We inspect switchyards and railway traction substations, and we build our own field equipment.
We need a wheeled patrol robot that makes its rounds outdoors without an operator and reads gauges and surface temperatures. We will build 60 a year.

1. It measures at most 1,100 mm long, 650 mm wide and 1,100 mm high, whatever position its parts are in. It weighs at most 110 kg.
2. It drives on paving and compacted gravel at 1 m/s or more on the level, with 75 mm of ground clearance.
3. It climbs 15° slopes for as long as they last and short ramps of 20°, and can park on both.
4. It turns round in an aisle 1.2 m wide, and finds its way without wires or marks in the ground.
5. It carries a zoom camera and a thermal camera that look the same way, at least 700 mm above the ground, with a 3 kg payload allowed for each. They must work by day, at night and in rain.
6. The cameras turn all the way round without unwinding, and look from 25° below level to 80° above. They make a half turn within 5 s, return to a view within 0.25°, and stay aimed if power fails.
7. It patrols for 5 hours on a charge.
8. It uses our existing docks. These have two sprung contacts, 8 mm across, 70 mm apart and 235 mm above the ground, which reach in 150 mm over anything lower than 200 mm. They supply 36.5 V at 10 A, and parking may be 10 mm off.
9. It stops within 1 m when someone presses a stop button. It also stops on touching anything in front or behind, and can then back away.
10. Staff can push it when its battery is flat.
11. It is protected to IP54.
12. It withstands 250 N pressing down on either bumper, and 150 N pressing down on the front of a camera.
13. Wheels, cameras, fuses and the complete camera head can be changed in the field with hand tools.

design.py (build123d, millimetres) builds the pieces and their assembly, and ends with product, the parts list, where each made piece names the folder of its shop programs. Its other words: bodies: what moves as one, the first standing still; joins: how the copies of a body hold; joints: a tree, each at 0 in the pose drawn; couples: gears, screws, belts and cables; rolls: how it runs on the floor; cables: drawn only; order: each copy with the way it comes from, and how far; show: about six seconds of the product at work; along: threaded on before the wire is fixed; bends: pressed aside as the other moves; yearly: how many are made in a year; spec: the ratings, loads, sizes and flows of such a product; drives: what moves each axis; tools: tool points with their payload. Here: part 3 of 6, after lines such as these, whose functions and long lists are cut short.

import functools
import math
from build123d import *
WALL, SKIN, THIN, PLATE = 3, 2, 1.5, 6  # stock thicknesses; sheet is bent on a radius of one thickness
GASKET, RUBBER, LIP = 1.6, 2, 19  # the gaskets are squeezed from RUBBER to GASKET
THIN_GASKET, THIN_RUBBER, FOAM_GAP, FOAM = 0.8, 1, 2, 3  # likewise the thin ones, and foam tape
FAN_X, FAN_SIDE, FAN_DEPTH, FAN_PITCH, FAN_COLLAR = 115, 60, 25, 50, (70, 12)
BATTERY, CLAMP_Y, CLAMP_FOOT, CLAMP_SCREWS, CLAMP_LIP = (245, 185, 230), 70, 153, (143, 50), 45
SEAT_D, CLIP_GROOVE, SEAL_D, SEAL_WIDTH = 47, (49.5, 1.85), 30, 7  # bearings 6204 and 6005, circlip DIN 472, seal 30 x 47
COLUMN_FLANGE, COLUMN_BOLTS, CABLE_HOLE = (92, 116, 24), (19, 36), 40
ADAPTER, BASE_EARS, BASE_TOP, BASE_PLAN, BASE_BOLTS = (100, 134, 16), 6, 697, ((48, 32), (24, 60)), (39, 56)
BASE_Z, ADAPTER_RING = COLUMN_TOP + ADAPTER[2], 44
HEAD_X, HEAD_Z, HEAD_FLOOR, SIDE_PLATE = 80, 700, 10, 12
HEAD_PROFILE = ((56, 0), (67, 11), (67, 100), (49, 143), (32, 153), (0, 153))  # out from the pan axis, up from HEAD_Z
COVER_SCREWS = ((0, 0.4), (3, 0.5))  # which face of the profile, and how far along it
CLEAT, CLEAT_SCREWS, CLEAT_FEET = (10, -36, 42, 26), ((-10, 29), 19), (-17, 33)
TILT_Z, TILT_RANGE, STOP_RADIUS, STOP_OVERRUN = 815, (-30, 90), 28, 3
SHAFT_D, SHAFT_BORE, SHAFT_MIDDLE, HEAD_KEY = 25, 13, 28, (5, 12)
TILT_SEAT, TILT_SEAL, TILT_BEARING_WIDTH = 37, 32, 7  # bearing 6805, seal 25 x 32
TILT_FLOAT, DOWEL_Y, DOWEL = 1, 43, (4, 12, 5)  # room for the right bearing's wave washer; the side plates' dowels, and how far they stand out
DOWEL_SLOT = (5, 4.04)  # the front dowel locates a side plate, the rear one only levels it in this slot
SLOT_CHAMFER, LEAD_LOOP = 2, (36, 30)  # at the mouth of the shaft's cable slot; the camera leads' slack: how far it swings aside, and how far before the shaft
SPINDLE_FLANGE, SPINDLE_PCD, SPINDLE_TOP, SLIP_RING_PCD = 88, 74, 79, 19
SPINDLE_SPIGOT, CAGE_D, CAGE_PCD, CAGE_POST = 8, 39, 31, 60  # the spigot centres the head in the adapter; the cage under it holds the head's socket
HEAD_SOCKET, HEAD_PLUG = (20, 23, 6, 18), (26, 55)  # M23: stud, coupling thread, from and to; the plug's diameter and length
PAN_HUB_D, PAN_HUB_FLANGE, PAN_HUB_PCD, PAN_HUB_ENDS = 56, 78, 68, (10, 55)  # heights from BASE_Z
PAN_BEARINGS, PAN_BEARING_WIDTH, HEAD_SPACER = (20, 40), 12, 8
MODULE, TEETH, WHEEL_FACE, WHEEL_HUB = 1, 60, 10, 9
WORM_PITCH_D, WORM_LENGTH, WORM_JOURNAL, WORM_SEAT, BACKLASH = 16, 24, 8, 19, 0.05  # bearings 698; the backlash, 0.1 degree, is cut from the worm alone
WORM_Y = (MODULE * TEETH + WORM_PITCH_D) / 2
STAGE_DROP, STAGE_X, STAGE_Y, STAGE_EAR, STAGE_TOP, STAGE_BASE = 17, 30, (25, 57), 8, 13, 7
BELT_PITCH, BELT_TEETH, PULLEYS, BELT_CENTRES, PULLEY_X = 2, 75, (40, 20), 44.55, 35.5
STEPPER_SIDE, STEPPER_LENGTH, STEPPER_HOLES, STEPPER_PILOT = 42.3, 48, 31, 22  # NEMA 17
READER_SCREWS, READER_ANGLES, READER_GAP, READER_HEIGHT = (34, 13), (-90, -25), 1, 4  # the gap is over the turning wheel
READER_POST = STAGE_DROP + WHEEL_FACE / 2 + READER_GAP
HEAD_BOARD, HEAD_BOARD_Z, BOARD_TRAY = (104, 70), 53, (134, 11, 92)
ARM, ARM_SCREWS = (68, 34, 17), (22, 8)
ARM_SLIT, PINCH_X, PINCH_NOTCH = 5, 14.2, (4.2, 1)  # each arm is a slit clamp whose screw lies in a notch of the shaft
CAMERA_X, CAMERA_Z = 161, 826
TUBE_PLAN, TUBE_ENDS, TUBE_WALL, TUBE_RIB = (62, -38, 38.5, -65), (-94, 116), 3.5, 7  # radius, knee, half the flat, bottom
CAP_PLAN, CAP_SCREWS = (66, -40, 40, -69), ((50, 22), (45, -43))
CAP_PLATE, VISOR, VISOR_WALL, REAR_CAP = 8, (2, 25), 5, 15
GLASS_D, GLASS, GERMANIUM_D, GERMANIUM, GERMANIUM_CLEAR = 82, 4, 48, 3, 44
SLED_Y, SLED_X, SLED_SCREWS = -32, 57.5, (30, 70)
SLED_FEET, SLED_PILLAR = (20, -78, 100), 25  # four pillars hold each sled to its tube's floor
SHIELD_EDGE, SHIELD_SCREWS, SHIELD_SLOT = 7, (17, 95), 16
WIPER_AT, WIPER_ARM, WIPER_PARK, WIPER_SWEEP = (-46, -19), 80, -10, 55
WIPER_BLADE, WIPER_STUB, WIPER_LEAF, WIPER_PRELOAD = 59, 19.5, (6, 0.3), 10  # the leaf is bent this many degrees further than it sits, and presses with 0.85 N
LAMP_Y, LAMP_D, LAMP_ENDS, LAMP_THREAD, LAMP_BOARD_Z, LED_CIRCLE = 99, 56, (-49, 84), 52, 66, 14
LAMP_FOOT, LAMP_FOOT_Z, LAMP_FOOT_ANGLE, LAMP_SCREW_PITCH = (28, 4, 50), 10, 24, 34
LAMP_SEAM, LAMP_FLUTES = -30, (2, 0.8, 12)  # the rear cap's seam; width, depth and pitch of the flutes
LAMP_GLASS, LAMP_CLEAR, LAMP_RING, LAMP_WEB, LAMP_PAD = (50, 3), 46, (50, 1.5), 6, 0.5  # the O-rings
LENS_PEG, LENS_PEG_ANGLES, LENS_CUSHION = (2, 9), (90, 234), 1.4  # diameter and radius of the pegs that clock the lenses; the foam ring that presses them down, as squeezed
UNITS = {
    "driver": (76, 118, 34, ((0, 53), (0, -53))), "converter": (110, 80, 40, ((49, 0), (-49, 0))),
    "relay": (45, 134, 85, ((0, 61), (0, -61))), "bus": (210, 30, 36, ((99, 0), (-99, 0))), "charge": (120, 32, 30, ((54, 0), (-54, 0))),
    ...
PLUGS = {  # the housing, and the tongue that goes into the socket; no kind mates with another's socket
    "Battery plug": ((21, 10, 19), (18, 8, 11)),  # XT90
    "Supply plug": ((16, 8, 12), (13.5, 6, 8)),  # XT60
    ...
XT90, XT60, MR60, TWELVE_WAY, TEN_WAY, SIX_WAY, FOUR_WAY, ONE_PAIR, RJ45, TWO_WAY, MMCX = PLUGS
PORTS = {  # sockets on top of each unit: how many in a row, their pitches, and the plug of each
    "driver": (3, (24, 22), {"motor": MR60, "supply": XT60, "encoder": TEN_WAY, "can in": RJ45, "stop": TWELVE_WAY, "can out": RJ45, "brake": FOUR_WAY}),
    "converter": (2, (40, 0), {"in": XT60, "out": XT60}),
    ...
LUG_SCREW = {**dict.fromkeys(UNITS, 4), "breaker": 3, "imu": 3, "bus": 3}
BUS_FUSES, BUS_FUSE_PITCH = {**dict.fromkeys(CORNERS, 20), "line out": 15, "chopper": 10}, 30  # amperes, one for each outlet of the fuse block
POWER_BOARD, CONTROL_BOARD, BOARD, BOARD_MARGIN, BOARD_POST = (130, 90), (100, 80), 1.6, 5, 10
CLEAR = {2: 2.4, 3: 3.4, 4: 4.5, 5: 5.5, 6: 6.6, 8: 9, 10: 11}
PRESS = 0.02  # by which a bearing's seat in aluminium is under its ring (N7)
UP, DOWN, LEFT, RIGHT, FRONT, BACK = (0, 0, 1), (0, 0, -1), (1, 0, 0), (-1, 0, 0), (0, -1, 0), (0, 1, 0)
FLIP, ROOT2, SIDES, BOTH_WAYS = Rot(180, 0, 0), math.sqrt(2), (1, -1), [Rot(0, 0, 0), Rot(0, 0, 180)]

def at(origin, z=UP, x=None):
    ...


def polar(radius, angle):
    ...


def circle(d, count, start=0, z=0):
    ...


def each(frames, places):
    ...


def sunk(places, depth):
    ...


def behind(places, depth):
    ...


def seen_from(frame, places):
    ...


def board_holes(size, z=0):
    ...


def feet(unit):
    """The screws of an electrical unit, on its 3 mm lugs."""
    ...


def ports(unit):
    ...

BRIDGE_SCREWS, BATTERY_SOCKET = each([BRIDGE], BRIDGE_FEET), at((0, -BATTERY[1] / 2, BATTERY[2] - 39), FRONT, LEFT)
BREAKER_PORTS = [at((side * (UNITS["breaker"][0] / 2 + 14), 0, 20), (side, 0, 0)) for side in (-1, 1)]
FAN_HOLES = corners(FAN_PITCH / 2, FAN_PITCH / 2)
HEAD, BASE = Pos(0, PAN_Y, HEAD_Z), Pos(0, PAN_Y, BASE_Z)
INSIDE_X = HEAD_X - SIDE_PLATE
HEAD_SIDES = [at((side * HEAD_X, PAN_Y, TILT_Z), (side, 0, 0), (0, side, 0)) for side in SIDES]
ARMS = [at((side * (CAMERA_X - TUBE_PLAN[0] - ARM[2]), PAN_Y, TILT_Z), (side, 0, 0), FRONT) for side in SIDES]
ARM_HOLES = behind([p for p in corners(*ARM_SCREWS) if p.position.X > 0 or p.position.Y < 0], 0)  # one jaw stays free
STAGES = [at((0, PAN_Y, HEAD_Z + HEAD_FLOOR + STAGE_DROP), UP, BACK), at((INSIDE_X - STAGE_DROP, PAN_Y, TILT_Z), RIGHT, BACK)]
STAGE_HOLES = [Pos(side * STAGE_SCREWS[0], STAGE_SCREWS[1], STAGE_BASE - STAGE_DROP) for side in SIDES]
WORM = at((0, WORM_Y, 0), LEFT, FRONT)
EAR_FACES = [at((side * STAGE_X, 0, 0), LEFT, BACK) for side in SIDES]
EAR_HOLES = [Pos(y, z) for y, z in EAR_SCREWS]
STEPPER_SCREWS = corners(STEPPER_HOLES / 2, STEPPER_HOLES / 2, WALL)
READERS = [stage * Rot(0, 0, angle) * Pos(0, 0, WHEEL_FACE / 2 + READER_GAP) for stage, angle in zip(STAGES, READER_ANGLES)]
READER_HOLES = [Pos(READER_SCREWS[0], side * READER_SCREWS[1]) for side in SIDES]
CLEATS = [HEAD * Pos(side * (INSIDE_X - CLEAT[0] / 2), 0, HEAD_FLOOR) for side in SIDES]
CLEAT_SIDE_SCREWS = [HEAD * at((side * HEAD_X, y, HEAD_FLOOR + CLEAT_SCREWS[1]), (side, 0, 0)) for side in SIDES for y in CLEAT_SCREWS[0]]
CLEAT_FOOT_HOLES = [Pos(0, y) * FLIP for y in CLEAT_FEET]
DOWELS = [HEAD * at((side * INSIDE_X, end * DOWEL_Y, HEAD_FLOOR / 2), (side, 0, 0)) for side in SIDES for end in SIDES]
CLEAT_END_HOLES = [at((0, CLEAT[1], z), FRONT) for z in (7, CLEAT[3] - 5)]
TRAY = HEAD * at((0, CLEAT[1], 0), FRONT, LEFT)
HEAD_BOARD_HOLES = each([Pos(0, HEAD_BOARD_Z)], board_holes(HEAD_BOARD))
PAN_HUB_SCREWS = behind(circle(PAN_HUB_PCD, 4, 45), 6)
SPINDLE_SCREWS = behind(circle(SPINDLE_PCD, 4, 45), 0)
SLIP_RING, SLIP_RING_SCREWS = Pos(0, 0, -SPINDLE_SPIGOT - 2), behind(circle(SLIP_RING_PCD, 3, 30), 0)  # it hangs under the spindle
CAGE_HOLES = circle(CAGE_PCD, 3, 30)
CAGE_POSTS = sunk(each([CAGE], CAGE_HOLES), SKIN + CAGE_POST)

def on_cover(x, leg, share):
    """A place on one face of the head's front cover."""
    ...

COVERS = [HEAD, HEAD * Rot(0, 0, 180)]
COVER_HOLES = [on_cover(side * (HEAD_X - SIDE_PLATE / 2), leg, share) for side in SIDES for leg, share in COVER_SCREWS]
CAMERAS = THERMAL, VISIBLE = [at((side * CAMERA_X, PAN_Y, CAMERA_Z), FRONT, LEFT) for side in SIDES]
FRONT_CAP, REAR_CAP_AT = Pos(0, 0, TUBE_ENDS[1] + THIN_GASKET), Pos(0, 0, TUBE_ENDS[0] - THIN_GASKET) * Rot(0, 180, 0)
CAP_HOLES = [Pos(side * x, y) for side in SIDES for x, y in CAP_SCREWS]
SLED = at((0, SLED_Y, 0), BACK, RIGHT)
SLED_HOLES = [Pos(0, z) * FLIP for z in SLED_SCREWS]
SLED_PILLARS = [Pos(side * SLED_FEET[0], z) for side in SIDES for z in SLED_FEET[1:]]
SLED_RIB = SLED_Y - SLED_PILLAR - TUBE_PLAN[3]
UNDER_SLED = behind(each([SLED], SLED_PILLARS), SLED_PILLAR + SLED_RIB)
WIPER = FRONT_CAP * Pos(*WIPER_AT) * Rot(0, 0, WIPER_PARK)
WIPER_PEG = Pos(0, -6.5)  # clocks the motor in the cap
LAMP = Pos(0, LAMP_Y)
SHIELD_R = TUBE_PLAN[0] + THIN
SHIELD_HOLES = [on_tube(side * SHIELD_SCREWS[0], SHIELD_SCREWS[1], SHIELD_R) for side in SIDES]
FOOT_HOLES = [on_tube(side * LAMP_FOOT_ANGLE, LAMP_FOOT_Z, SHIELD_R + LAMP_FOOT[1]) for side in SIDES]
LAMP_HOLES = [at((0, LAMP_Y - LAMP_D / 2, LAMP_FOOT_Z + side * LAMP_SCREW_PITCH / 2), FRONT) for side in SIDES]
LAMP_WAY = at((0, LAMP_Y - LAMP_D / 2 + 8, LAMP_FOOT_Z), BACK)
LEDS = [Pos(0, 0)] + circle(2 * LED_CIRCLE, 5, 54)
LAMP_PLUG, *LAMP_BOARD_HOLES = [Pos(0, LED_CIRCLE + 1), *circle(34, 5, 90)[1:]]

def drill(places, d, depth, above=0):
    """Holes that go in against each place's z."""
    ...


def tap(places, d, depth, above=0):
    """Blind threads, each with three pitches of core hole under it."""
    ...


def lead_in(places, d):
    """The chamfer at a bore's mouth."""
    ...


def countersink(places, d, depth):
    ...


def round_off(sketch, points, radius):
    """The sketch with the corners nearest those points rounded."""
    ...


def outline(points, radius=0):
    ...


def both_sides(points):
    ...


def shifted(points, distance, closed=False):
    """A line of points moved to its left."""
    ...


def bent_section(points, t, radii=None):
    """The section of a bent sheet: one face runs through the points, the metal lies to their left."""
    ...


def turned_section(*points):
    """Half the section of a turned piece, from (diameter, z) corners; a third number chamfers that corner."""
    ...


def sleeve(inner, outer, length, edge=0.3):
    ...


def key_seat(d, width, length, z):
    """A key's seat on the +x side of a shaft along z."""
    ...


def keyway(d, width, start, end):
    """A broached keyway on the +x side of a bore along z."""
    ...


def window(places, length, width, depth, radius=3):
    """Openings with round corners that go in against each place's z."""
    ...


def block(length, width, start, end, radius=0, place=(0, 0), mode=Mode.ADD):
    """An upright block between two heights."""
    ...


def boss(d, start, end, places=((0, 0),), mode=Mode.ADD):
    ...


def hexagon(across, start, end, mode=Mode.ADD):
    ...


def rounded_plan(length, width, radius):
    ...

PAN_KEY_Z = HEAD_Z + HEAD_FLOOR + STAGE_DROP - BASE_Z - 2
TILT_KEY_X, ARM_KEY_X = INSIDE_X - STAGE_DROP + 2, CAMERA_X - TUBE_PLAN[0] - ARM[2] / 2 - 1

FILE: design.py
def make_spindle():
    spigot = CABLE_HOLE - 0.2
    with BuildPart() as spindle:
        revolve(turned_section((SHAFT_BORE, -SPINDLE_SPIGOT, 1), (spigot, -SPINDLE_SPIGOT, 1), (spigot, 0), (SPINDLE_FLANGE - 0.1, 0, 0.5), (SPINDLE_FLANGE - 0.1, BASE_EARS, 0.5), (SEAL_D, BASE_EARS),
                               (SEAL_D, PAN_BEARINGS[0], 0.8), (SHAFT_D, PAN_BEARINGS[0]), (SHAFT_D, SPINDLE_TOP, 0.8), (SHAFT_BORE, SPINDLE_TOP, 0.3)), Axis.Z)
        key_seat(SHAFT_D, *HEAD_KEY, PAN_KEY_Z)
        countersink(SPINDLE_SCREWS, 5, BASE_EARS)
        tap(sunk(SLIP_RING_SCREWS, -SPINDLE_SPIGOT), 2, 5)
        tap(CAGE_POSTS, 3, 7)
    return spindle.part


def make_cage_plate():
    with BuildPart() as plate:
        boss(CAGE_D, -SKIN, 0)
        drill([Pos(0, 0)], HEAD_SOCKET[0] + 0.3, SKIN)
        drill(CAGE_HOLES, CLEAR[3], SKIN)
    return plate.part


def make_head_socket():  # its contacts are left out
    stud, coupling, start, end = HEAD_SOCKET
    with BuildPart() as socket:
        revolve(turned_section((0, -8), (stud, -8, 0.8), (stud, 0), (coupling + 2, 0), (coupling + 2, start - 2, 0.5), (coupling - 2, start - 2), (coupling - 2, start), (coupling, start),
                               (coupling, end, 0.6), (19, end, 0.3), (19, start), (0, start)), Axis.Z)
        block(2, 2, start, end - 1, place=(9.3, 0))  # its key
    return socket.part


def make_head_plug():  # its coupling nut is drawn in one with it
    (_, coupling, start, end), (d, length) = HEAD_SOCKET, HEAD_PLUG
    with BuildPart() as plug:
        revolve(turned_section((0, end), (coupling, end), (coupling, start + 2, 0.5), (d, start + 2, 0.5), (d, end + 8, 1), (d - 3, end + 8), (d - 3, start + length - 12),
                               (d - 6, start + length - 10), (d - 6, start + length, 2), (0, start + length)), Axis.Z)
    return plug.part


def make_pan_hub():
    (low, high), floor, clip = PAN_HUB_ENDS, HEAD_Z - BASE_Z, PAN_BEARINGS[0]
    top, seat = PAN_BEARINGS[1] + PAN_BEARING_WIDTH, SEAT_D - PRESS
    with BuildPart() as hub:
        revolve(turned_section(
            (seat, low, 1), (PAN_HUB_D, low, 0.5), (PAN_HUB_D, floor - 6), (PAN_HUB_FLANGE, floor - 6, 0.3), (PAN_HUB_FLANGE, floor, 0.3), (PAN_HUB_D - 0.05, floor), (PAN_HUB_D - 0.05, high, 1),
            (42, high), (42, top), (seat, top), (seat, clip), (CLIP_GROOVE[0], clip), (CLIP_GROOVE[0], clip - CLIP_GROOVE[1]), (seat, clip - CLIP_GROOVE[1])), Axis.Z)
        countersink(each([Pos(0, 0, floor)], PAN_HUB_SCREWS), 4, 6)
    return hub.part


def make_shaft_spacer():
    return sleeve(SHAFT_D + 0.2, 28.5, HEAD_SPACER)


def make_hub_spacer():
    return sleeve(42, SEAT_D - 0.2, HEAD_SPACER)


def make_head_floor():
    with BuildPart() as floor:
        block(2 * INSIDE_X, 2 * HEAD_PROFILE[0][0] - 6, 0, HEAD_FLOOR)
        boss(PAN_HUB_D, 0, HEAD_FLOOR, mode=Mode.SUBTRACT)
        lead_in([FLIP], PAN_HUB_D)
        drill(sunk(PAN_HUB_SCREWS, 6), 4, HEAD_FLOOR)
        drill(seen_from(HEAD, sunk(each(CLEATS, CLEAT_FOOT_HOLES), -HEAD_FLOOR)), CLEAR[4], HEAD_FLOOR)
        drill(seen_from(HEAD, sunk(each(STAGES[:1], STAGE_HOLES), STAGE_BASE)), 5, HEAD_FLOOR)
        tap(seen_from(HEAD, sunk(each(READERS[:1], READER_HOLES), READER_POST)), 3, 6.5)
        drill(seen_from(HEAD, DOWELS), DOWEL[0] - 1.5 * PRESS, DOWEL[1] - DOWEL[2] + 1.5)
    return floor.part


def make_cleat():  # joins floor and side plate
    width, front, back, height = CLEAT
    with BuildPart() as cleat:
        block(width, back - front, 0, height, place=(0, (front + back) / 2))
        drill([at((width / 2, y, CLEAT_SCREWS[1]), LEFT) for y in CLEAT_SCREWS[0]], 4, width)
        tap(CLEAT_FOOT_HOLES, 4, 11)
        tap(CLEAT_END_HOLES, 4, 9)
    return cleat.part


def cover_line():
    return [(-y, z) for y, z in HEAD_PROFILE[::-1]]


UNDER_COVER = SKIN + THIN_GASKET
TILT_SEATS = {1: (TILT_SEAT - PRESS, TILT_BEARING_WIDTH), -1: (TILT_SEAT + PRESS, TILT_BEARING_WIDTH + TILT_FLOAT)}  # the left bearing locates the shaft, the right one slides


def side_plate(side):
    frame, (seat, depth) = HEAD_SIDES[side < 0], TILT_SEATS[side]
    inner = [(-y, z + HEAD_Z - TILT_Z) for y, z in shifted(cover_line(), UNDER_COVER)[1:-1]][::-1]
    foot = (HEAD_PROFILE[0][0] - UNDER_COVER * ROOT2, HEAD_Z - TILT_Z)
    edge = both_sides([foot, *inner])
    with BuildPart() as plate:
        extrude(round_off(outline(edge), edge[1:-1], SKIN - THIN_GASKET), amount=-SIDE_PLATE)
        boss(TILT_SEAL, -SIDE_PLATE, 0, mode=Mode.SUBTRACT)
        boss(seat, -SIDE_PLATE, depth - SIDE_PLATE, mode=Mode.SUBTRACT)
        lead_in([Pos(0, 0)], TILT_SEAL)
        lead_in(behind([Pos(0, 0)], SIDE_PLATE), TILT_SEAT)
        with BuildSketch():  # the stop pin's groove
            low, high = -TILT_RANGE[1] - STOP_OVERRUN, -TILT_RANGE[0] + STOP_OVERRUN
            SlotArc(Edge.make_three_point_arc(*[(-side * x, -y) for x, y in (polar(STOP_RADIUS, a) for a in (low + 1, 0, high - 1))]), 5)
        extrude(amount=-3, mode=Mode.SUBTRACT)
        cleat = seen_from(frame, CLEAT_SIDE_SCREWS[:2] if side > 0 else CLEAT_SIDE_SCREWS[2:])
        drill(cleat, CLEAR[4], SIDE_PLATE)
        drill(cleat, 7.5, 4.5)
        rear, front = behind(seen_from(frame, DOWELS[:2] if side > 0 else DOWELS[2:]), 0)
        drill([front], DOWEL[0] + 0.02, DOWEL[2] + 1.5)
        with BuildSketch(Plane(rear.position, x_dir=LEFT, z_dir=UP)):
            SlotOverall(*DOWEL_SLOT)
        extrude(amount=DOWEL[2] + 1.5, mode=Mode.SUBTRACT)
        tap(sunk([p for p in seen_from(frame, each(COVERS, COVER_HOLES)) if p.position.Z > -SIDE_PLATE], UNDER_COVER), 3, 7, 0.1)
    return plate.part


def make_left_plate():
    with BuildPart() as plate:
        add(side_plate(1))
        drill(seen_from(HEAD_SIDES[0], sunk(each(STAGES[1:], STAGE_HOLES), STAGE_BASE)), 5, SIDE_PLATE)
        tap(seen_from(HEAD_SIDES[0], sunk(each(READERS[1:], READER_HOLES), READER_POST)), 3, 6.5)
    return plate.part


def make_right_plate():
    return side_plate(-1)


def make_wave_washer():  # drawn a little into both its faces
    low, high, t = -0.1, TILT_FLOAT + 0.1, 0.4
    with BuildPart() as washer:
        extrude(Plane.XZ * bent_section([(-20, low), (-14, low), (-4, high - t), (4, high - t), (14, low), (20, low)], t, [10] * 4), amount=20, both=True)
        boss(TILT_SEAT - 0.4, -1, 2, mode=Mode.INTERSECT)
        boss(TILT_SEAL + 0.4, -1, 2, mode=Mode.SUBTRACT)
    return washer.part


def make_head_cover():
    with BuildPart() as cover:
        extrude(Plane.YZ * bent_section([(-GASKET / 2, HEAD_PROFILE[-1][1]), *cover_line()[1:]], SKIN), amount=HEAD_X, both=True)
        drill(COVER_HOLES, CLEAR[3], SKIN + 0.1, 0.1)
    return cover.part


def make_cover_tape():  # runs over a side plate's edge, under both covers
    half = shifted(cover_line(), UNDER_COVER - THIN_RUBBER)[1:]
    line = [*[(-y, z) for y, z in half[::-1]], *half]
    with BuildPart() as tape:
        extrude(Plane.YZ * bent_section(line, THIN_RUBBER, [SKIN - THIN_GASKET] * (len(line) - 2)), amount=SIDE_PLATE / 2, both=True)
        block(2 * SIDE_PLATE, 200, -5, 0, mode=Mode.SUBTRACT)
        drill(each(BOTH_WAYS, [on_cover(0, *spot) for spot in COVER_SCREWS]), CLEAR[3], 2 * SKIN)
    return tape.part


def make_seam_seal():  # its web is squeezed between the covers' top edges
    with BuildPart() as seal:
        block(2 * HEAD_X, RUBBER, 0.2 - SKIN, 0)
        block(2 * INSIDE_X, RUBBER, -SKIN, 0)
        block(2 * INSIDE_X, 8, -SKIN - 1.5, -SKIN)
    return seal.part


TILT_SHOULDER = INSIDE_X - STAGE_DROP - WHEEL_FACE / 2 - 5
TILT_WAY, TILT_SLOT = at((SHAFT_MIDDLE / 2, 0, 0), LEFT), (36, 10)  # the camera leads enter the shaft here


def make_tilt_shaft():
    end = CAMERA_X - TUBE_PLAN[0] - GASKET
    with BuildPart() as shaft:
        revolve(turned_section((SHAFT_BORE, -end, 0.5), (SHAFT_D, -end, 1), (SHAFT_D, -INSIDE_X), (SHAFT_MIDDLE, -INSIDE_X, 0.3), (SHAFT_MIDDLE, TILT_SHOULDER, 0.3), (SHAFT_D, TILT_SHOULDER),
                               (SHAFT_D, end, 1), (SHAFT_BORE, end, 0.5)), Axis.Z)
        for z in (-ARM_KEY_X, TILT_KEY_X, ARM_KEY_X):
            key_seat(SHAFT_D, *HEAD_KEY, z)
        with BuildSketch(Plane(TILT_WAY.position, x_dir=UP, z_dir=LEFT)):
            SlotOverall(*TILT_SLOT)
        extrude(amount=-SHAFT_MIDDLE / 2, mode=Mode.SUBTRACT)
        with BuildSketch(Plane(TILT_WAY.position, x_dir=UP, z_dir=RIGHT)):
            SlotOverall(*[size + 2 * SLOT_CHAMFER for size in TILT_SLOT])
        extrude(amount=SLOT_CHAMFER, taper=45, mode=Mode.SUBTRACT)
        for z in (-ARM_KEY_X, ARM_KEY_X):
            block(2 * PINCH_NOTCH[1], SHAFT_D, z - PINCH_NOTCH[0] / 2, z + PINCH_NOTCH[0] / 2, place=(-SHAFT_D / 2, 0), mode=Mode.SUBTRACT)
    return shaft.part


PINCH_SCREW = at((-PINCH_X, ARM[1] / 2, ARM[2] / 2 - 1), BACK)
STOP_PIN = Pos(STOP_RADIUS, 0, -4)


def tilt_arm_blank():
    length, width, t = ARM
    with BuildPart() as arm:
        with BuildSketch():
            SlotOverall(length, width)
            Circle(SHAFT_D / 2 + 0.01, mode=Mode.SUBTRACT)
        extrude(amount=t)
        lead_in([FLIP], SHAFT_D)
        keyway(SHAFT_D, HEAD_KEY[0], 0, t)
        drill(ARM_HOLES, CLEAR[4], t)
        drill(ARM_HOLES, 7.5, 4.5)
        drill([Pos(STOP_RADIUS, 0, t)], 4 - 1.5 * PRESS, t)
    return arm.part


def make_tilt_arm():
    length, width, t = ARM
    with BuildPart() as arm:
        add(tilt_arm_blank())
        drill([PINCH_SCREW], 5, width)
        drill([PINCH_SCREW], CLEAR[5], width / 2)
        block(length / 2, ARM_SLIT, 0, t, place=(-length / 4 - 1, 0), mode=Mode.SUBTRACT)
    return arm.part


WORM_TIP, WORM_ROOT, WORM_LEAD = WORM_PITCH_D + 2 * MODULE, WORM_PITCH_D - 2.4 * MODULE, math.pi * MODULE
WORM_FLAT = (PULLEY_X - 0.5, PULLEY_X + 7.5, 0.5)  # for the pulley's screw: from, to, depth


def worm_gap(d):
    """The width of the worm's groove at a diameter."""
    return WORM_LEAD / 2 + BACKLASH + (d - WORM_PITCH_D) * math.tan(math.radians(20))


def worm_blank():
    shoulder, end, half = STAGE_X - 6, PULLEY_X + 15, WORM_LENGTH / 2
    with BuildPart() as blank:
        revolve(turned_section((0, -STAGE_X), (WORM_JOURNAL, -STAGE_X, 0.5), (WORM_JOURNAL, -shoulder), (11, -shoulder), (11, -half), (WORM_TIP, -half, 1.5), (WORM_TIP, half, 1.5),
                               (11, half), (11, shoulder), (WORM_JOURNAL, shoulder), (WORM_JOURNAL, end, 0.5), (0, end)), Axis.Z)
    return blank.part


def make_worm():  # single start, right hand
    groove = Plane.XZ * outline([(d / 2, side * worm_gap(d) / 2) for d, side in ((WORM_ROOT, -1), (WORM_TIP + 0.6, -1), (WORM_TIP + 0.6, 1), (WORM_ROOT, 1))])
    turn = Solid.sweep(groove.face(), Wire([Edge.make_helix(WORM_LEAD, WORM_LEAD, WORM_PITCH_D / 2)]), is_frenet=True)
    with BuildPart() as worm:
        add(worm_blank())
        for k in range(-5, 5):
            add(turn.moved(Pos(0, 0, k * WORM_LEAD)), mode=Mode.SUBTRACT)
        block(2, 10, *WORM_FLAT[:2], place=(WORM_JOURNAL / 2 + 1 - WORM_FLAT[2], 0), mode=Mode.SUBTRACT)
    return worm.part


def wheel_gap(z):
    """The gap between two teeth at a height: what the hob's thread sweeps as it rolls on the pitch circle."""
    pitch, worm, rise, lean = MODULE * TEETH / 2, WORM_PITCH_D / 2, MODULE / 2, math.tan(math.radians(20))
    tip, low, flanks = math.sqrt((worm + 1.25 * MODULE) ** 2 - z ** 2), worm - 1.7 * MODULE, []
    for side in SIDES:
        flanks.append([])
        for u in (tip, (tip + low) / 2, low):
            r = math.hypot(u, z)
            along = side * (WORM_LEAD / 4 - (r - worm) * lean + 0.001 * z ** 2) + rise * math.atan2(z, u)  # the ends are eased
            contact = (u - worm) / (side * lean * u / r + rise * z / r ** 2)
            angle = math.atan2(contact, WORM_Y - u) - (contact - along) / pitch
            flanks[-1].append((*polar(math.hypot(contact, WORM_Y - u), math.degrees(angle)), z))
    a, b = flanks
    return Wire([Edge.make_three_point_arc(*a), Edge.make_line(a[2], b[2]), Edge.make_three_point_arc(*b[::-1]), Edge.make_line(b[0], a[0])])

def make_worm_wheel():  # throated, to bear on the worm along a line; a catalogue wheel, as the shop's hob cuts no throat
    gap = Solid.make_loft([wheel_gap(k * (WHEEL_FACE + 0.4) / 4) for k in range(-2, 3)])
    with BuildPart() as wheel:
        boss(MODULE * (TEETH + 3), -WHEEL_FACE / 2, WHEEL_FACE / 2)
        Torus(WORM_Y, WORM_PITCH_D / 2 - MODULE, mode=Mode.SUBTRACT)
        add([gap.rotate(Axis.Z, (k + 0.5) * 360 / TEETH) for k in range(TEETH)], mode=Mode.SUBTRACT)
        boss(32, -WHEEL_HUB, -WHEEL_FACE / 2)
        boss(SHAFT_D + 0.02, -WHEEL_HUB, WHEEL_FACE / 2, mode=Mode.SUBTRACT)
        lead_in([Pos(0, 0, WHEEL_FACE / 2), Pos(0, 0, -WHEEL_HUB) * FLIP], SHAFT_D + 0.02)
        keyway(SHAFT_D, HEAD_KEY[0], -WHEEL_HUB, WHEEL_FACE / 2)
    return wheel.part


def make_worm_bracket():
    with BuildPart() as bracket:
        block(2 * STAGE_X, STAGE_Y[1] - STAGE_Y[0], -STAGE_DROP, STAGE_TOP, place=(0, sum(STAGE_Y) / 2))
        block(2 * (STAGE_X - STAGE_EAR), 200, STAGE_BASE - STAGE_DROP, STAGE_TOP, mode=Mode.SUBTRACT)
        boss(PAN_HUB_D + 4, -STAGE_DROP, STAGE_TOP, mode=Mode.SUBTRACT)
        drill([WORM * Pos(0, 0, STAGE_X)], WORM_SEAT - PRESS, 2 * STAGE_X)
        lead_in([WORM * Pos(0, 0, STAGE_X), WORM * Pos(0, 0, -STAGE_X) * FLIP], WORM_SEAT)
        drill(each(EAR_FACES[:1], EAR_HOLES), 3, 2 * STAGE_X)
        drill(STAGE_HOLES, CLEAR[5], STAGE_BASE)  # their play sets the worm's mesh
    return bracket.part


def bearing_plate(plan):
    with BuildPart() as plate:
        extrude(plan, amount=WALL)
        drill([Pos(WORM_Y, 0, WALL)], WORM_SEAT - 3, WALL)
        drill(sunk(EAR_HOLES, -WALL), CLEAR[3], WALL)
    return plate.part


def make_end_plate():
    low, high = STAGE_Y[0] - 1, STAGE_Y[1]
    return bearing_plate(outline([(low, -13), (high, -13), (high, 14), (low, 14)], 2))


def make_motor_plate():
    low, high, half = STAGE_Y[0] - 1, STAGE_Y[1], STEPPER_SIDE / 2
    with BuildPart() as plate:
        add(bearing_plate(outline([(low, -13), (high, -13), (high, 14), (WORM_Y + half, 22), (WORM_Y + half, BELT_CENTRES + half + 1), (WORM_Y - half, BELT_CENTRES + half + 1), (WORM_Y - half, 22), (low, 14)], 2)))
        with BuildSketch():  # slots to tighten the belt
            with Locations((WORM_Y, BELT_CENTRES)):
                SlotCenterToCenter(2, STEPPER_PILOT + 0.4, rotation=90)
                with GridLocations(STEPPER_HOLES, STEPPER_HOLES, 2, 2):
                    SlotCenterToCenter(2, CLEAR[3], rotation=90)
        extrude(amount=WALL, mode=Mode.SUBTRACT)
    return plate.part


def make_stepper():
    with BuildPart() as motor:
        block(STEPPER_SIDE, STEPPER_SIDE, -STEPPER_LENGTH, 0)
        chamfer(motor.edges().filter_by(Axis.Z), 4.5)
        boss(STEPPER_PILOT, 0, 2)
        drill([Pos(0, 0, 2)], 5.2, 9)
        drill(sunk(STEPPER_SCREWS, WALL), 3, 4.5)
    return motor.part


def make_stepper_shaft():
    with BuildPart() as shaft:
        revolve(turned_section((0, -6.8), (5, -6.8), (5, 24, 0.3), (0, 24)), Axis.Z)
        block(2, 6, 6, 24, place=(3, 0), mode=Mode.SUBTRACT)
    return shaft.part


PULLEY_RADII = [teeth * BELT_PITCH / (2 * math.pi) for teeth in PULLEYS]
BELT_SLANT = math.asin((PULLEY_RADII[0] - PULLEY_RADII[1]) / BELT_CENTRES)
BELT_RUN = BELT_CENTRES * math.cos(BELT_SLANT)


def on_belt(s, h):
    """The point s along the belt, clockwise from where it leaves the large pulley, and h outside its pitch line."""
    (big, small), a = PULLEY_RADII, BELT_SLANT
    wrap = small * (math.pi - 2 * a)
    if s < BELT_RUN:
        return (big + h) * math.sin(a) + s * math.cos(a), (big + h) * math.cos(a) - s * math.sin(a)
    if s < BELT_RUN + wrap:
        x, y = polar(small + h, math.degrees(math.pi / 2 - a - (s - BELT_RUN) / small))
        return BELT_CENTRES + x, y
    if s < 2 * BELT_RUN + wrap:
        x, y = on_belt(2 * BELT_RUN + wrap - s - 1e-9, h)
        return x, -y
    return polar(big + h, math.degrees(a - math.pi / 2 - (s - 2 * BELT_RUN - wrap) / big))


def make_belt():
    tooth = [(-0.6, -0.25), (-0.3, -0.9), (0.3, -0.9), (0.6, -0.25)]
    a, b = on_belt(0, 0.38), on_belt(BELT_RUN - 1e-9, 0.38)
    with BuildPart() as belt:
        with BuildSketch():
            with BuildLine():
                Line(a, b)
                ThreePointArc(b, (BELT_CENTRES + PULLEY_RADII[1] + 0.38, 0), (b[0], -b[1]))
                Line((b[0], -b[1]), (a[0], -a[1]))
                ThreePointArc((a[0], -a[1]), (-PULLEY_RADII[0] - 0.38, 0), a)
            make_face()
            add(outline([on_belt((k + 0.5) * BELT_PITCH + u, h) for k in range(BELT_TEETH) for u, h in tooth]), mode=Mode.SUBTRACT)
        extrude(amount=3, both=True)
    return belt.part


def pulley(k, bore, hub, rim, screw, groove_at):
    r = PULLEY_RADII[k] - 0.254
    with BuildPart() as wheel:
        with BuildSketch(Plane.XY.offset(8)):
            Circle(r)
            with PolarLocations(r, PULLEYS[k], groove_at):
                Polygon((0.3, 0.75), (-0.75, 0.5), (-0.75, -0.5), (0.3, -0.75), align=None, mode=Mode.SUBTRACT)
        extrude(amount=7)
        boss(hub, 0, 7)
        boss(rim, 7, 8)
        boss(rim, 15, 16)
        boss(bore, 0, 16, mode=Mode.SUBTRACT)
        drill([at((hub / 2, 0, 3.5), LEFT)], screw, hub / 2)
    return wheel.part


def make_worm_pulley():
    return pulley(0, WORM_JOURNAL, 18, 28, 4, math.degrees(BELT_PITCH / 2 / PULLEY_RADII[0] - BELT_SLANT))


def make_motor_pulley():
    return pulley(1, 5, 16, 16, 3, 180 - math.degrees(BELT_SLANT + (BELT_PITCH / 2 - BELT_RUN) / PULLEY_RADII[1]))


def make_encoder_ring():
    return sleeve(SHAFT_D + 0.02, 41, 5)


def make_encoder_reader():
    with BuildPart() as reader:
        block(19, 34, 0, READER_HEIGHT, 2, (30.3, 0))
        drill(sunk(READER_HOLES, -READER_HEIGHT), CLEAR[3], READER_HEIGHT)
    return reader.part


def make_spindle_nut():
    with BuildPart() as nut:
        add(sleeve(SHAFT_D, 38, 7, 0.5))
        with PolarLocations(19, 4):
            Box(4, 5, 20, mode=Mode.SUBTRACT)
    return nut.part


def make_slip_ring():
    with BuildPart() as stator:
        boss(12.5, -28, 0)
        boss(24, 0, 2)
        drill(SLIP_RING_SCREWS, CLEAR[2], 2)
        drill([Pos(0, 0, 2)], 6.1, 4)
        boss(9.1, -24, -2, mode=Mode.SUBTRACT)
    return stator.part


def make_slip_ring_rotor():
    with BuildPart() as rotor:
        boss(6, -3, 8)
        boss(9, -23.95, -2.05)
    return rotor.part


TRAY_WINDOW = Pos(0, HEAD_BOARD_Z)


def make_board_tray():
    width, low, high = BOARD_TRAY
    with BuildPart() as tray:
        block(width, high - low, 0, SKIN, 3, (0, (low + high) / 2))
        drill(seen_from(TRAY, sunk(each(CLEATS, CLEAT_END_HOLES), -SKIN)), CLEAR[4], SKIN)
        drill(sunk(HEAD_BOARD_HOLES, -SKIN), 4.2, SKIN)
        window(sunk([TRAY_WINDOW], -SKIN), 80, 50, SKIN, 6)
    return tray.part


# ================================================================ cameras and lamp
def camera_plan(plan, inset=0, radius=6):
    """The housing's outline: a round top over straight sides and a chamfered bottom."""
    r, knee, flat, bottom = plan
    line = shifted([(-r, 0), (-r, knee), (-flat, bottom), (flat, bottom), (r, knee), (r, 0)], inset)
    with BuildSketch() as shape:
        with BuildLine():
            Polyline(*line)
            ThreePointArc(line[-1], (0, r - inset), line[0])
        make_face()
    return round_off(shape.sketch, line[1:-1], radius)


@functools.cache
def tube_section():
    """The extrusion: ribs at the top, sides and bottom take the screws, and two grooves guide the sled in."""
    r = TUBE_PLAN[0]
    with BuildSketch() as room:
        add(camera_plan(TUBE_PLAN, TUBE_WALL, 3))
        with BuildSketch(mode=Mode.SUBTRACT):
            Polygon((0, 0), polar(2 * r, 60), polar(2 * r, 120), align=None)
            Circle(r - TUBE_RIB, mode=Mode.SUBTRACT)
        for side in SIDES:
            with Locations((side * r, -18)):
                Rectangle(2 * TUBE_RIB, 44, mode=Mode.SUBTRACT)
            with Locations((side * SLED_FEET[0], TUBE_PLAN[3])):
                Rectangle(12, 2 * SLED_RIB, mode=Mode.SUBTRACT)
            for (x, y), angle in zip(CAP_SCREWS, (24, -41)):
                SlotCenterPoint((side * (x + polar(6, angle)[0]), y + polar(6, angle)[1]), (side * x, y), 10, mode=Mode.SUBTRACT)
        with Locations((0, SLED_Y + SKIN / 2)):
            Rectangle(2 * SLED_X + 1, SKIN + 0.8)
    with BuildSketch() as section:
        add(camera_plan(TUBE_PLAN))
        add(room.faces().sort_by(SortBy.AREA)[-1], mode=Mode.SUBTRACT)
    return section.sketch


def camera_tube(k):
    with BuildPart() as tube:
        extrude(Pos(0, 0, TUBE_ENDS[0]) * tube_section(), amount=TUBE_ENDS[1] - TUBE_ENDS[0], dir=UP)
        tap(sunk(each([FRONT_CAP, REAR_CAP_AT], CAP_HOLES), THIN_GASKET), 4, 10)
        drill(seen_from(CAMERAS[k], sunk(each([ARMS[k]], ARM_HOLES), ARM[2])), 4, TUBE_RIB + 0.5, 0.1)
        drill(seen_from(CAMERAS[k], behind([ARMS[k]], -ARM[2])), 12, TUBE_RIB + 0.5, 0.1)
        drill(sunk(SHIELD_HOLES, THIN), 4, TUBE_RIB + 0.5, 0.1)
        countersink(UNDER_SLED, 4, SLED_RIB)
    return tube.part


def make_thermal_tube():
    return camera_tube(0)


def make_visible_tube():
    with BuildPart() as tube:
        add(camera_tube(1))
        drill(sunk(FOOT_HOLES, LAMP_FOOT[1] + THIN), 4, TUBE_RIB + 0.5, 0.1)
        drill([LAMP_WAY], 7, 30)
    return tube.part


def make_thermal_shield():
    with BuildPart() as shield:
        with BuildSketch(Plane.XZ):
            with Locations((SHIELD_R - THIN / 2, sum(TUBE_ENDS) / 2)):
                Rectangle(THIN, TUBE_ENDS[1] - TUBE_ENDS[0] - 1)
        add(revolve(axis=Axis.Z, revolution_arc=180 - 2 * SHIELD_EDGE, mode=Mode.PRIVATE).rotate(Axis.Z, SHIELD_EDGE))
        with BuildSketch(*[Plane(place * Pos(-SHIELD_SLOT / 2, 0, 0.1)) for place in SHIELD_HOLES]) as slots:
            SlotCenterToCenter(SHIELD_SLOT, CLEAR[4])
        extrude(slots.sketch, amount=-2 * THIN, mode=Mode.SUBTRACT)
    return shield.part


def make_visible_shield():
    with BuildPart() as shield:
        add(make_thermal_shield())
        drill(FOOT_HOLES, CLEAR[4], 8)
        drill([LAMP_WAY], 7, 30)
    return shield.part


VISOR_SLOPE = math.degrees(math.atan((VISOR[1] - VISOR[0]) / (CAP_PLAN[0] - CAP_PLAN[3])))


def make_thermal_cap():
    with BuildPart() as cap:
        extrude(camera_plan(CAP_PLAN, radius=10), amount=CAP_PLATE + VISOR[1] + 1)
        extrude(Pos(0, 0, CAP_PLATE) * camera_plan(CAP_PLAN, VISOR_WALL, 7), amount=2 * VISOR[1], mode=Mode.SUBTRACT)
        split(bisect_by=Plane(Pos(0, CAP_PLAN[0], CAP_PLATE + VISOR[1]) * Rot(VISOR_SLOPE, 0, 0)), keep=Keep.BOTTOM)
        boss(GLASS_D + 0.2, CAP_PLATE - GLASS, CAP_PLATE, mode=Mode.SUBTRACT)
        boss(GLASS_D - 6, 0, CAP_PLATE, mode=Mode.SUBTRACT)
        drill(sunk(CAP_HOLES, -CAP_PLATE), CLEAR[4], CAP_PLATE)
    return cap.part


def make_visible_cap():
    with BuildPart() as cap:
        add(make_thermal_cap())
        drill([Pos(*WIPER_AT, CAP_PLATE)], 8.2, CAP_PLATE)
        drill(behind(seen_from(FRONT_CAP, [WIPER * WIPER_PEG]), 0), 2.1, 3.5)
    return cap.part


def make_rear_cap():
    with BuildPart() as cap:
        extrude(camera_plan(CAP_PLAN, radius=10), amount=REAR_CAP)
        fillet(cap.edges().group_by(Axis.Z)[-1], 4)
        boss(2 * TUBE_PLAN[0] - 26, 0, REAR_CAP - 4, mode=Mode.SUBTRACT)  # holds the desiccant
        drill(sunk(CAP_HOLES, -REAR_CAP), CLEAR[4], REAR_CAP)
        drill(sunk(CAP_HOLES, -REAR_CAP), 8.5, REAR_CAP - CAP_PLATE)
    return cap.part


def make_cap_gasket():
    with BuildPart() as gasket:
        with BuildSketch(Plane.XY.offset(-THIN_GASKET / 2)):
            add(camera_plan(TUBE_PLAN))
            add(camera_plan(TUBE_PLAN, 5, 3), mode=Mode.SUBTRACT)
            with Locations(*CAP_HOLES):
                Circle(6)
                Circle(CLEAR[4] / 2, mode=Mode.SUBTRACT)
        extrude(amount=THIN_RUBBER / 2, both=True)
    return gasket.part


def make_sled():
    with BuildPart() as sled:
        block(2 * SLED_X, TUBE_ENDS[1] - TUBE_ENDS[0] - 2, 0, SKIN, 2, (0, sum(TUBE_ENDS) / 2))
        drill(SLED_HOLES + sunk(SLED_PILLARS, -SKIN), CLEAR[4], SKIN)
        window([Pos(0, -42, SKIN)], 80, 50, SKIN, 8)
    return sled.part


def make_sled_pillar():
    with BuildPart() as pillar:
        hexagon(7, -SLED_PILLAR, 0)
        boss(4, -SLED_PILLAR, 0, mode=Mode.SUBTRACT)
    return pillar.part


def camera_module(width, start, lens):
    """A camera's body on the sled, with its lens turned from (diameter, z) corners."""
    with BuildPart() as module:
        block(width, -2 * (SLED_Y + SKIN), start, 82, 4)
        revolve(turned_section((0, 82), *lens), Axis.Z)
        drill(sunk(each([SLED], SLED_HOLES), SKIN), 4, 7)
    return module.part


def make_zoom_camera():
    return camera_module(50, -5, [(52, 82), (52, 117.5), (74, 117.5), (74, 120), (48, 120), (44, 116), (0, 116)])


def make_zoom_lens():
    with BuildPart() as lens:
        revolve(turned_section((0, 116), (40, 116), (40, 117), (28, 118.5), (14, 119.3), (0, 119.5)), Axis.Z)
    return lens.part


def make_thermal_camera():
    return camera_module(56, 15, [(46, 82), (46, 106), (38, 106), (36, 103), (0, 103)])


def disc(d, t):
    with BuildPart() as pane:
        revolve(turned_section((0, 0), (d, 0, 0.3), (d, t, 0.3), (0, t)), Axis.Z)
    return pane.part


HOLDER_DEPTH, HOLDER_THREAD, HOLDER_LIP = 11, 52, GLASS - 1.5
GERMANIUM_Z = HOLDER_LIP - THIN_GASKET - GERMANIUM  # the disc lies between two silicone rings, and the front one seals it to the lip
HOLDER_STOP = GERMANIUM_Z - THIN_GASKET  # the threaded ring stops here


def make_window_holder():
    with BuildPart() as holder:
        revolve(turned_section((GERMANIUM_CLEAR, GLASS, 0.5), (GERMANIUM_CLEAR, HOLDER_LIP), (GERMANIUM_D + 0.2, HOLDER_LIP), (GERMANIUM_D + 0.2, HOLDER_STOP),
                               (HOLDER_THREAD + 0.4, HOLDER_STOP), (HOLDER_THREAD + 0.4, HOLDER_STOP - 2), (HOLDER_THREAD, HOLDER_STOP - 2), (HOLDER_THREAD, -HOLDER_DEPTH, 0.6),
                               (60, -HOLDER_DEPTH, 0.5), (60, 0), (GLASS_D, 0, 0.3), (GLASS_D, GLASS, 0.5)), Axis.Z)
    return holder.part


def make_window_ring():
    with BuildPart() as ring:
        add(sleeve(GERMANIUM_CLEAR, HOLDER_THREAD, 6, 0.6))
        drill(behind(circle(47.5, 2), 0), 1.5, 3)  # for a pin spanner
    return ring.part


WIPER_Z, WIPER_TOP, SADDLE_Z = CAP_PLATE + 5, CAP_PLATE + 10, CAP_PLATE + 7.5
BLADE_MID = WIPER_ARM - WIPER_BLADE / 2
WIPER_SET_SCREW = at((0, -5.5, (WIPER_Z + WIPER_TOP) / 2), FRONT)  # points down, over the visor's low side
LEAF_ROOT, LEAF_TIP = [Pos(x, 0, WIPER_TOP) for x in (9.5, 15.5)], [Pos(BLADE_MID + side * 3, 0, SADDLE_Z) for side in SIDES]


def make_wiper_motor():
    with BuildPart() as motor:
        revolve(turned_section((0, -46), (16, -46, 1), (16, 0), (8, 0), (8, WIPER_Z - 0.5), (4.1, WIPER_Z - 0.5), (4.1, -4), (0, -4)), Axis.Z)
        boss(2, 0, 3, [WIPER_PEG])
    return motor.part


def make_wiper_shaft():
    with BuildPart() as shaft:
        boss(4, -3.9, WIPER_TOP + 1)
        block(6, 2, WIPER_Z, WIPER_TOP + 1, place=(0, -2.5), mode=Mode.SUBTRACT)
    return shaft.part


def make_wiper_arm():
    with BuildPart() as arm:
        with BuildSketch(Plane.XY.offset(WIPER_Z)) as plan:
            Circle(6)
            SlotCenterPoint((WIPER_STUB / 2, 0), (WIPER_STUB - 3, 0), WIPER_LEAF[0])
            fillet([plan.vertices().sort_by_distance((5, side * 3, 0))[0] for side in SIDES], 6)
        extrude(amount=WIPER_TOP - WIPER_Z)
        drill([Pos(0, 0, WIPER_TOP)], 4.02, WIPER_TOP - WIPER_Z)
        drill(LEAF_ROOT, 2, WIPER_TOP - WIPER_Z)
        drill([WIPER_SET_SCREW], 3, 5.5, 0.6)
    return arm.part


def make_wiper_spring():
    width, t = WIPER_LEAF
    with BuildPart() as leaf:
        extrude(Plane.XZ * bent_section([(6.5, WIPER_TOP), (28, WIPER_TOP), (BLADE_MID - 8.5, SADDLE_Z), (BLADE_MID + 6, SADDLE_Z)], t, [1.5, 1.5]), amount=width / 2, both=True)
        drill(sunk(LEAF_ROOT + LEAF_TIP, -t), CLEAR[2], t)
    return leaf.part


def make_wiper_spine():
    with BuildPart() as spine:
        block(WIPER_BLADE, 4.6, CAP_PLATE + 3.5, SADDLE_Z - 2, 1, (BLADE_MID, 0))
        block(12, 4.6, SADDLE_Z - 2, SADDLE_Z, place=(BLADE_MID, 0))
        drill(LEAF_TIP, 2, 3.5)
    return spine.part


def make_wiper_blade():  # the lip lies over on its thin neck
    section = both_sides([(0.2, -0.1), (0.9, 1.6), (0.25, 1.7), (0.25, 2.4), (2, 2.5), (2, 3.5)])
    with BuildPart() as blade:
        extrude(Plane.YZ.offset(BLADE_MID) * Pos(0, CAP_PLATE) * outline(section), amount=WIPER_BLADE / 2, both=True)
    return blade.part


LAMP_GLASS_Z = LAMP_ENDS[1] - 6
LAMP_NOSE, LAMP_RELIEF = 10, 2.2  # each threaded end of the body; an O-ring lies in its relief
LAMP_SHOULDER, LAMP_WEB_Z = LAMP_GLASS_Z - LAMP_NOSE, LAMP_BOARD_Z - LAMP_PAD
FLUTE_SPAN = (LAMP_SEAM + 5, LAMP_SHOULDER - 5)
FLUTES = [(k * LAMP_FLUTES[2], round(math.sqrt((LAMP_D / 2) ** 2 - (k * LAMP_FLUTES[2]) ** 2) - LAMP_FLUTES[1], 1)) for k in (-1, 0, 1)]  # aside, and its floor


def lamp_blank():
    back, relief, behind_web = LAMP_SEAM - LAMP_NOSE, LAMP_RING[0], LAMP_WEB_Z - LAMP_WEB
    with BuildPart() as body:
        revolve(turned_section((0, behind_web), (42, behind_web), (42, back), (LAMP_THREAD, back, 0.6), (LAMP_THREAD, LAMP_SEAM - LAMP_RELIEF), (relief, LAMP_SEAM - LAMP_RELIEF), (relief, LAMP_SEAM),
                               (LAMP_D, LAMP_SEAM, 0.3), (LAMP_D, LAMP_SHOULDER, 0.3), (relief, LAMP_SHOULDER), (relief, LAMP_SHOULDER + LAMP_RELIEF), (LAMP_THREAD, LAMP_SHOULDER + LAMP_RELIEF),
                               (LAMP_THREAD, LAMP_GLASS_Z, 0.6), (45, LAMP_GLASS_Z), (45, LAMP_WEB_Z), (0, LAMP_WEB_Z)), Axis.Z)
        drill(seen_from(LAMP, LAMP_HOLES), 4, 8, 0.1)
        drill(seen_from(LAMP, [LAMP_WAY]), 7, 12)
        drill(sunk(LAMP_BOARD_HOLES, -LAMP_WEB_Z), 2, LAMP_WEB)
        drill(sunk([LAMP_PLUG], -LAMP_WEB_Z), 10.5, LAMP_WEB)
    return body.part


def make_lamp_body():
    with BuildPart() as body:
        add(lamp_blank())
        for turn in (0, 90, 180):
            for aside, floor in FLUTES:
                with BuildSketch(Plane(Rot(0, 0, turn) * at((floor, aside, sum(FLUTE_SPAN) / 2), LEFT, UP))):
                    SlotCenterToCenter(FLUTE_SPAN[1] - FLUTE_SPAN[0], LAMP_FLUTES[0])
                extrude(amount=5, mode=Mode.SUBTRACT)
    return body.part


def lamp_nut(z, way):
    """The bore that goes over a threaded end of the body, from its far end to its mouth at z."""
    seat, free = z + way * (LAMP_RELIEF + 0.5), LAMP_THREAD + 0.4
    return [(free, z + way * (LAMP_NOSE + 1.6)), (free, z + way * (LAMP_NOSE - 0.4)), (LAMP_THREAD, z + way * (LAMP_NOSE - 0.4)), (LAMP_THREAD, seat), (free, seat), (free, z, 0.3)]


def make_lamp_bezel():  # centres the glass, and squeezes its seal from 2 to 1.5
    lip, bore = LAMP_GLASS_Z + LAMP_GLASS[1] + 1.5, LAMP_GLASS[0] + 0.2
    with BuildPart() as bezel:
        revolve(turned_section((LAMP_D + 1, LAMP_SHOULDER, 0.3), (LAMP_D + 1, LAMP_ENDS[1], 1.5), (LAMP_CLEAR, LAMP_ENDS[1], 0.8), (LAMP_CLEAR, lip), (bore, lip), (bore, LAMP_GLASS_Z + 1.6),
                               *lamp_nut(LAMP_SHOULDER, 1)), Axis.Z)
    return bezel.part


LAMP_CAP_FLOOR = LAMP_ENDS[0] + 5


def make_lamp_cap():
    with BuildPart() as cap:
        revolve(turned_section((LAMP_D + 1, LAMP_SEAM, 0.3), (LAMP_D + 1, LAMP_ENDS[0], 4), (0, LAMP_ENDS[0]), (0, LAMP_CAP_FLOOR), (48, LAMP_CAP_FLOOR), (48, LAMP_SEAM - LAMP_NOSE - 1.6),
                               *lamp_nut(LAMP_SEAM, -1)), Axis.Z)
    return cap.part


def make_lamp_pad():
    with BuildPart() as pad:
        boss(LAMP_BOARD_D, 0, LAMP_PAD)
        boss(CLEAR[2], 0, LAMP_PAD, LAMP_BOARD_HOLES, Mode.SUBTRACT)
        boss(10.5, 0, LAMP_PAD, [LAMP_PLUG], Mode.SUBTRACT)
    return pad.part


LENS_HEIGHT = LAMP_GLASS_Z - LENS_CUSHION - LAMP_BOARD_Z - BOARD
LENS_PEGS = [Pos(*polar(LENS_PEG[1], angle)) for angle in LENS_PEG_ANGLES]


def make_lens_holder():
    with BuildPart() as holder:
        boss(44.6, 0, LENS_HEIGHT)
        boss(42, 0, 3, mode=Mode.SUBTRACT)
        drill(sunk(LEDS, -LENS_HEIGHT), 12, LENS_HEIGHT)
        boss(LENS_PEG[0] + 1, 0, 3, LENS_PEGS)
        boss(LENS_PEG[0], 0.2 - BOARD, 0, LENS_PEGS)
        chamfer(holder.edges().group_by(Axis.Z)[0], 0.3)
    return holder.part


def make_led_lens():
    with BuildPart() as lens:
        revolve(turned_section((0, 3), (6, 3), (12.04, 7), (12.04, LENS_HEIGHT - 0.5), (5, LENS_HEIGHT - 0.5), (4, LENS_HEIGHT - 3), (0, LENS_HEIGHT - 3)), Axis.Z)
    return lens.part


def make_lamp_foot():
    width, wing, length = LAMP_FOOT
    with BuildPart() as foot:
        with BuildSketch(Plane.XY.offset(LAMP_FOOT_Z)) as section:
            Circle(SHIELD_R + wing)
            Polygon((0, 0), polar(100, 59), polar(100, 121), align=None, mode=Mode.INTERSECT)
            with Locations((0, SHIELD_R + 5)):
                Rectangle(width, 20)
            Circle(SHIELD_R, mode=Mode.SUBTRACT)
            with Locations(LAMP):
                Circle(LAMP_D / 2, mode=Mode.SUBTRACT)
            fillet([section.vertices().sort_by_distance((side * width / 2, SHIELD_R + 2))[0] for side in SIDES], 6.5)
        extrude(amount=length / 2, both=True)
        drill(FOOT_HOLES, CLEAR[4], 2 * wing, 0.1)
        drill(sunk(LAMP_HOLES, -10), CLEAR[4], 12)
        drill(sunk(LAMP_HOLES, -10), 8.5, 6.5)
        drill([LAMP_WAY], 7, 30)
    return foot.part


# ================================================================ boards
def circuit_board(size):
    with BuildPart() as board:
        block(*size, 0, BOARD, 3)
        drill(board_holes(size, BOARD), 3.2, BOARD)
    return board.part


def make_power_board():
    return circuit_board(POWER_BOARD)


def make_control_board():
    return circuit_board(CONTROL_BOARD)


def make_head_board():
    return circuit_board(HEAD_BOARD)


LAMP_BOARD_D = 44.6


def make_lamp_board():
    with BuildPart() as board:
        boss(LAMP_BOARD_D, 0, BOARD)
        boss(2.2, 0, BOARD, LAMP_BOARD_HOLES, Mode.SUBTRACT)
        boss(LENS_PEG[0] + 0.1, 0, BOARD, LENS_PEGS, Mode.SUBTRACT)
    return board.part


# ================================================================ bought units
def plug_tongue(kind, grip=0):
    """One cut corner keys it; the coaxial one is round."""
    x, y, length = PLUGS[kind][1]
    x, key = x + grip, y / 3
    with BuildPart() as tongue:
        if kind == MMCX:
            boss(x, -length, 0)
        else:
            extrude(outline([(-x / 2, -y / 2), (x / 2, -y / 2), (x / 2, y / 2 - key), (x / 2 - key, y / 2), (-x / 2, y / 2)]), amount=length, dir=DOWN)
    return tongue.part


def make_plug(kind):  # its contacts and latch are left out
    x, y, height = PLUGS[kind][0]
    with BuildPart() as plug:
        boss(x, 0, height) if kind == MMCX else block(x, y, 0, height, 1.5)
        add(plug_tongue(kind, 0.01 if kind == MMCX else 0.06))
    return plug.part


def cut_sockets(unit, frame=Pos()):
    for name, place in ports(unit).items():
        with Locations(frame * place):
            add(plug_tongue(PORTS[unit][2][name]), mode=Mode.SUBTRACT)


def unit_case(unit, fins=0):
    """A cased unit on its lugs, with its sockets, and cooling fins if it has them"""
    length, width, height, screws = UNITS[unit]
    along_x = abs(screws[0][0]) > abs(screws[0][1])
    a, b = (length - 24, width) if along_x else (length, width - 24)
    with BuildPart() as case:
        block(length, width, 0, 3, 3)
        block(a, b, 3, height, 3)
        for k in range(fins):
            for side in SIDES:
                block(a, 3, height - 5, height, place=(0, side * (b / 2 - 6 * (k + 1))), mode=Mode.SUBTRACT)
        if unit in PORTS:
            cut_sockets(unit)
        drill(feet(unit), CLEAR[LUG_SCREW[unit]], 3)
    return case.part


def make_breaker():
    height = UNITS["breaker"][2]
    with BuildPart() as breaker:
        add(unit_case("breaker"))
        block(14, 8, height, height + 11, 2, (0, 14))  # its toggle, behind the cover
        block(2 * BREAKER_PORTS[1].position.X, 36, 10, 30, 3)  # shrouds over two M5 studs at each end, for ring lugs
    return breaker.part


def make_bus_block():
    length, width, height, _ = UNITS["bus"]
    with BuildPart() as case:
        add(unit_case("bus"))
        for k in range(len(BUS_FUSES)):  # its blade fuses face the service hatch
            block(19, 12, 12, 17, 1, ((k - (len(BUS_FUSES) - 1) / 2) * BUS_FUSE_PITCH, width / 2))
    return case.part


def make_battery():
    with BuildPart() as pack:
        block(*BATTERY[:2], 0, BATTERY[2])
        fillet(pack.edges(), 5)
        extrude(Plane(BATTERY_SOCKET) * rounded_plan(*UNITS["battery"][:2], 3), amount=UNITS["battery"][2])
        cut_sockets("battery", BATTERY_SOCKET)
    return pack.part


def make_fan():
    with BuildPart() as fan:
        block(FAN_SIDE, FAN_SIDE, -FAN_DEPTH, 0, 4)
        boss(FAN_SIDE - 3, -FAN_DEPTH, 0, mode=Mode.SUBTRACT)
        boss(26, -FAN_DEPTH, -2)
        with Locations(*[Rot(0, 0, k * 360 / 7) * Pos(19.5, 0, -12) * Rot(35, 0, 0) for k in range(7)]):
            Box(15, 1, 17)
        with Locations((0, 0, 1 - FAN_DEPTH)):
            Box(FAN_SIDE - 2, 4, 2)
        drill(FAN_HOLES, 4, FAN_DEPTH)
    return fan.part


def barrel(thread, behind_panel, *front):
    """A round unit that goes through a panel at z = 0; front: its (diameter, z) corners outside."""
    with BuildPart() as body:
        revolve(turned_section((0, -behind_panel), (thread - 1, -behind_panel), (thread - 1, -13), (thread, -13), (thread, 0), *front), Axis.Z)
    return body.part
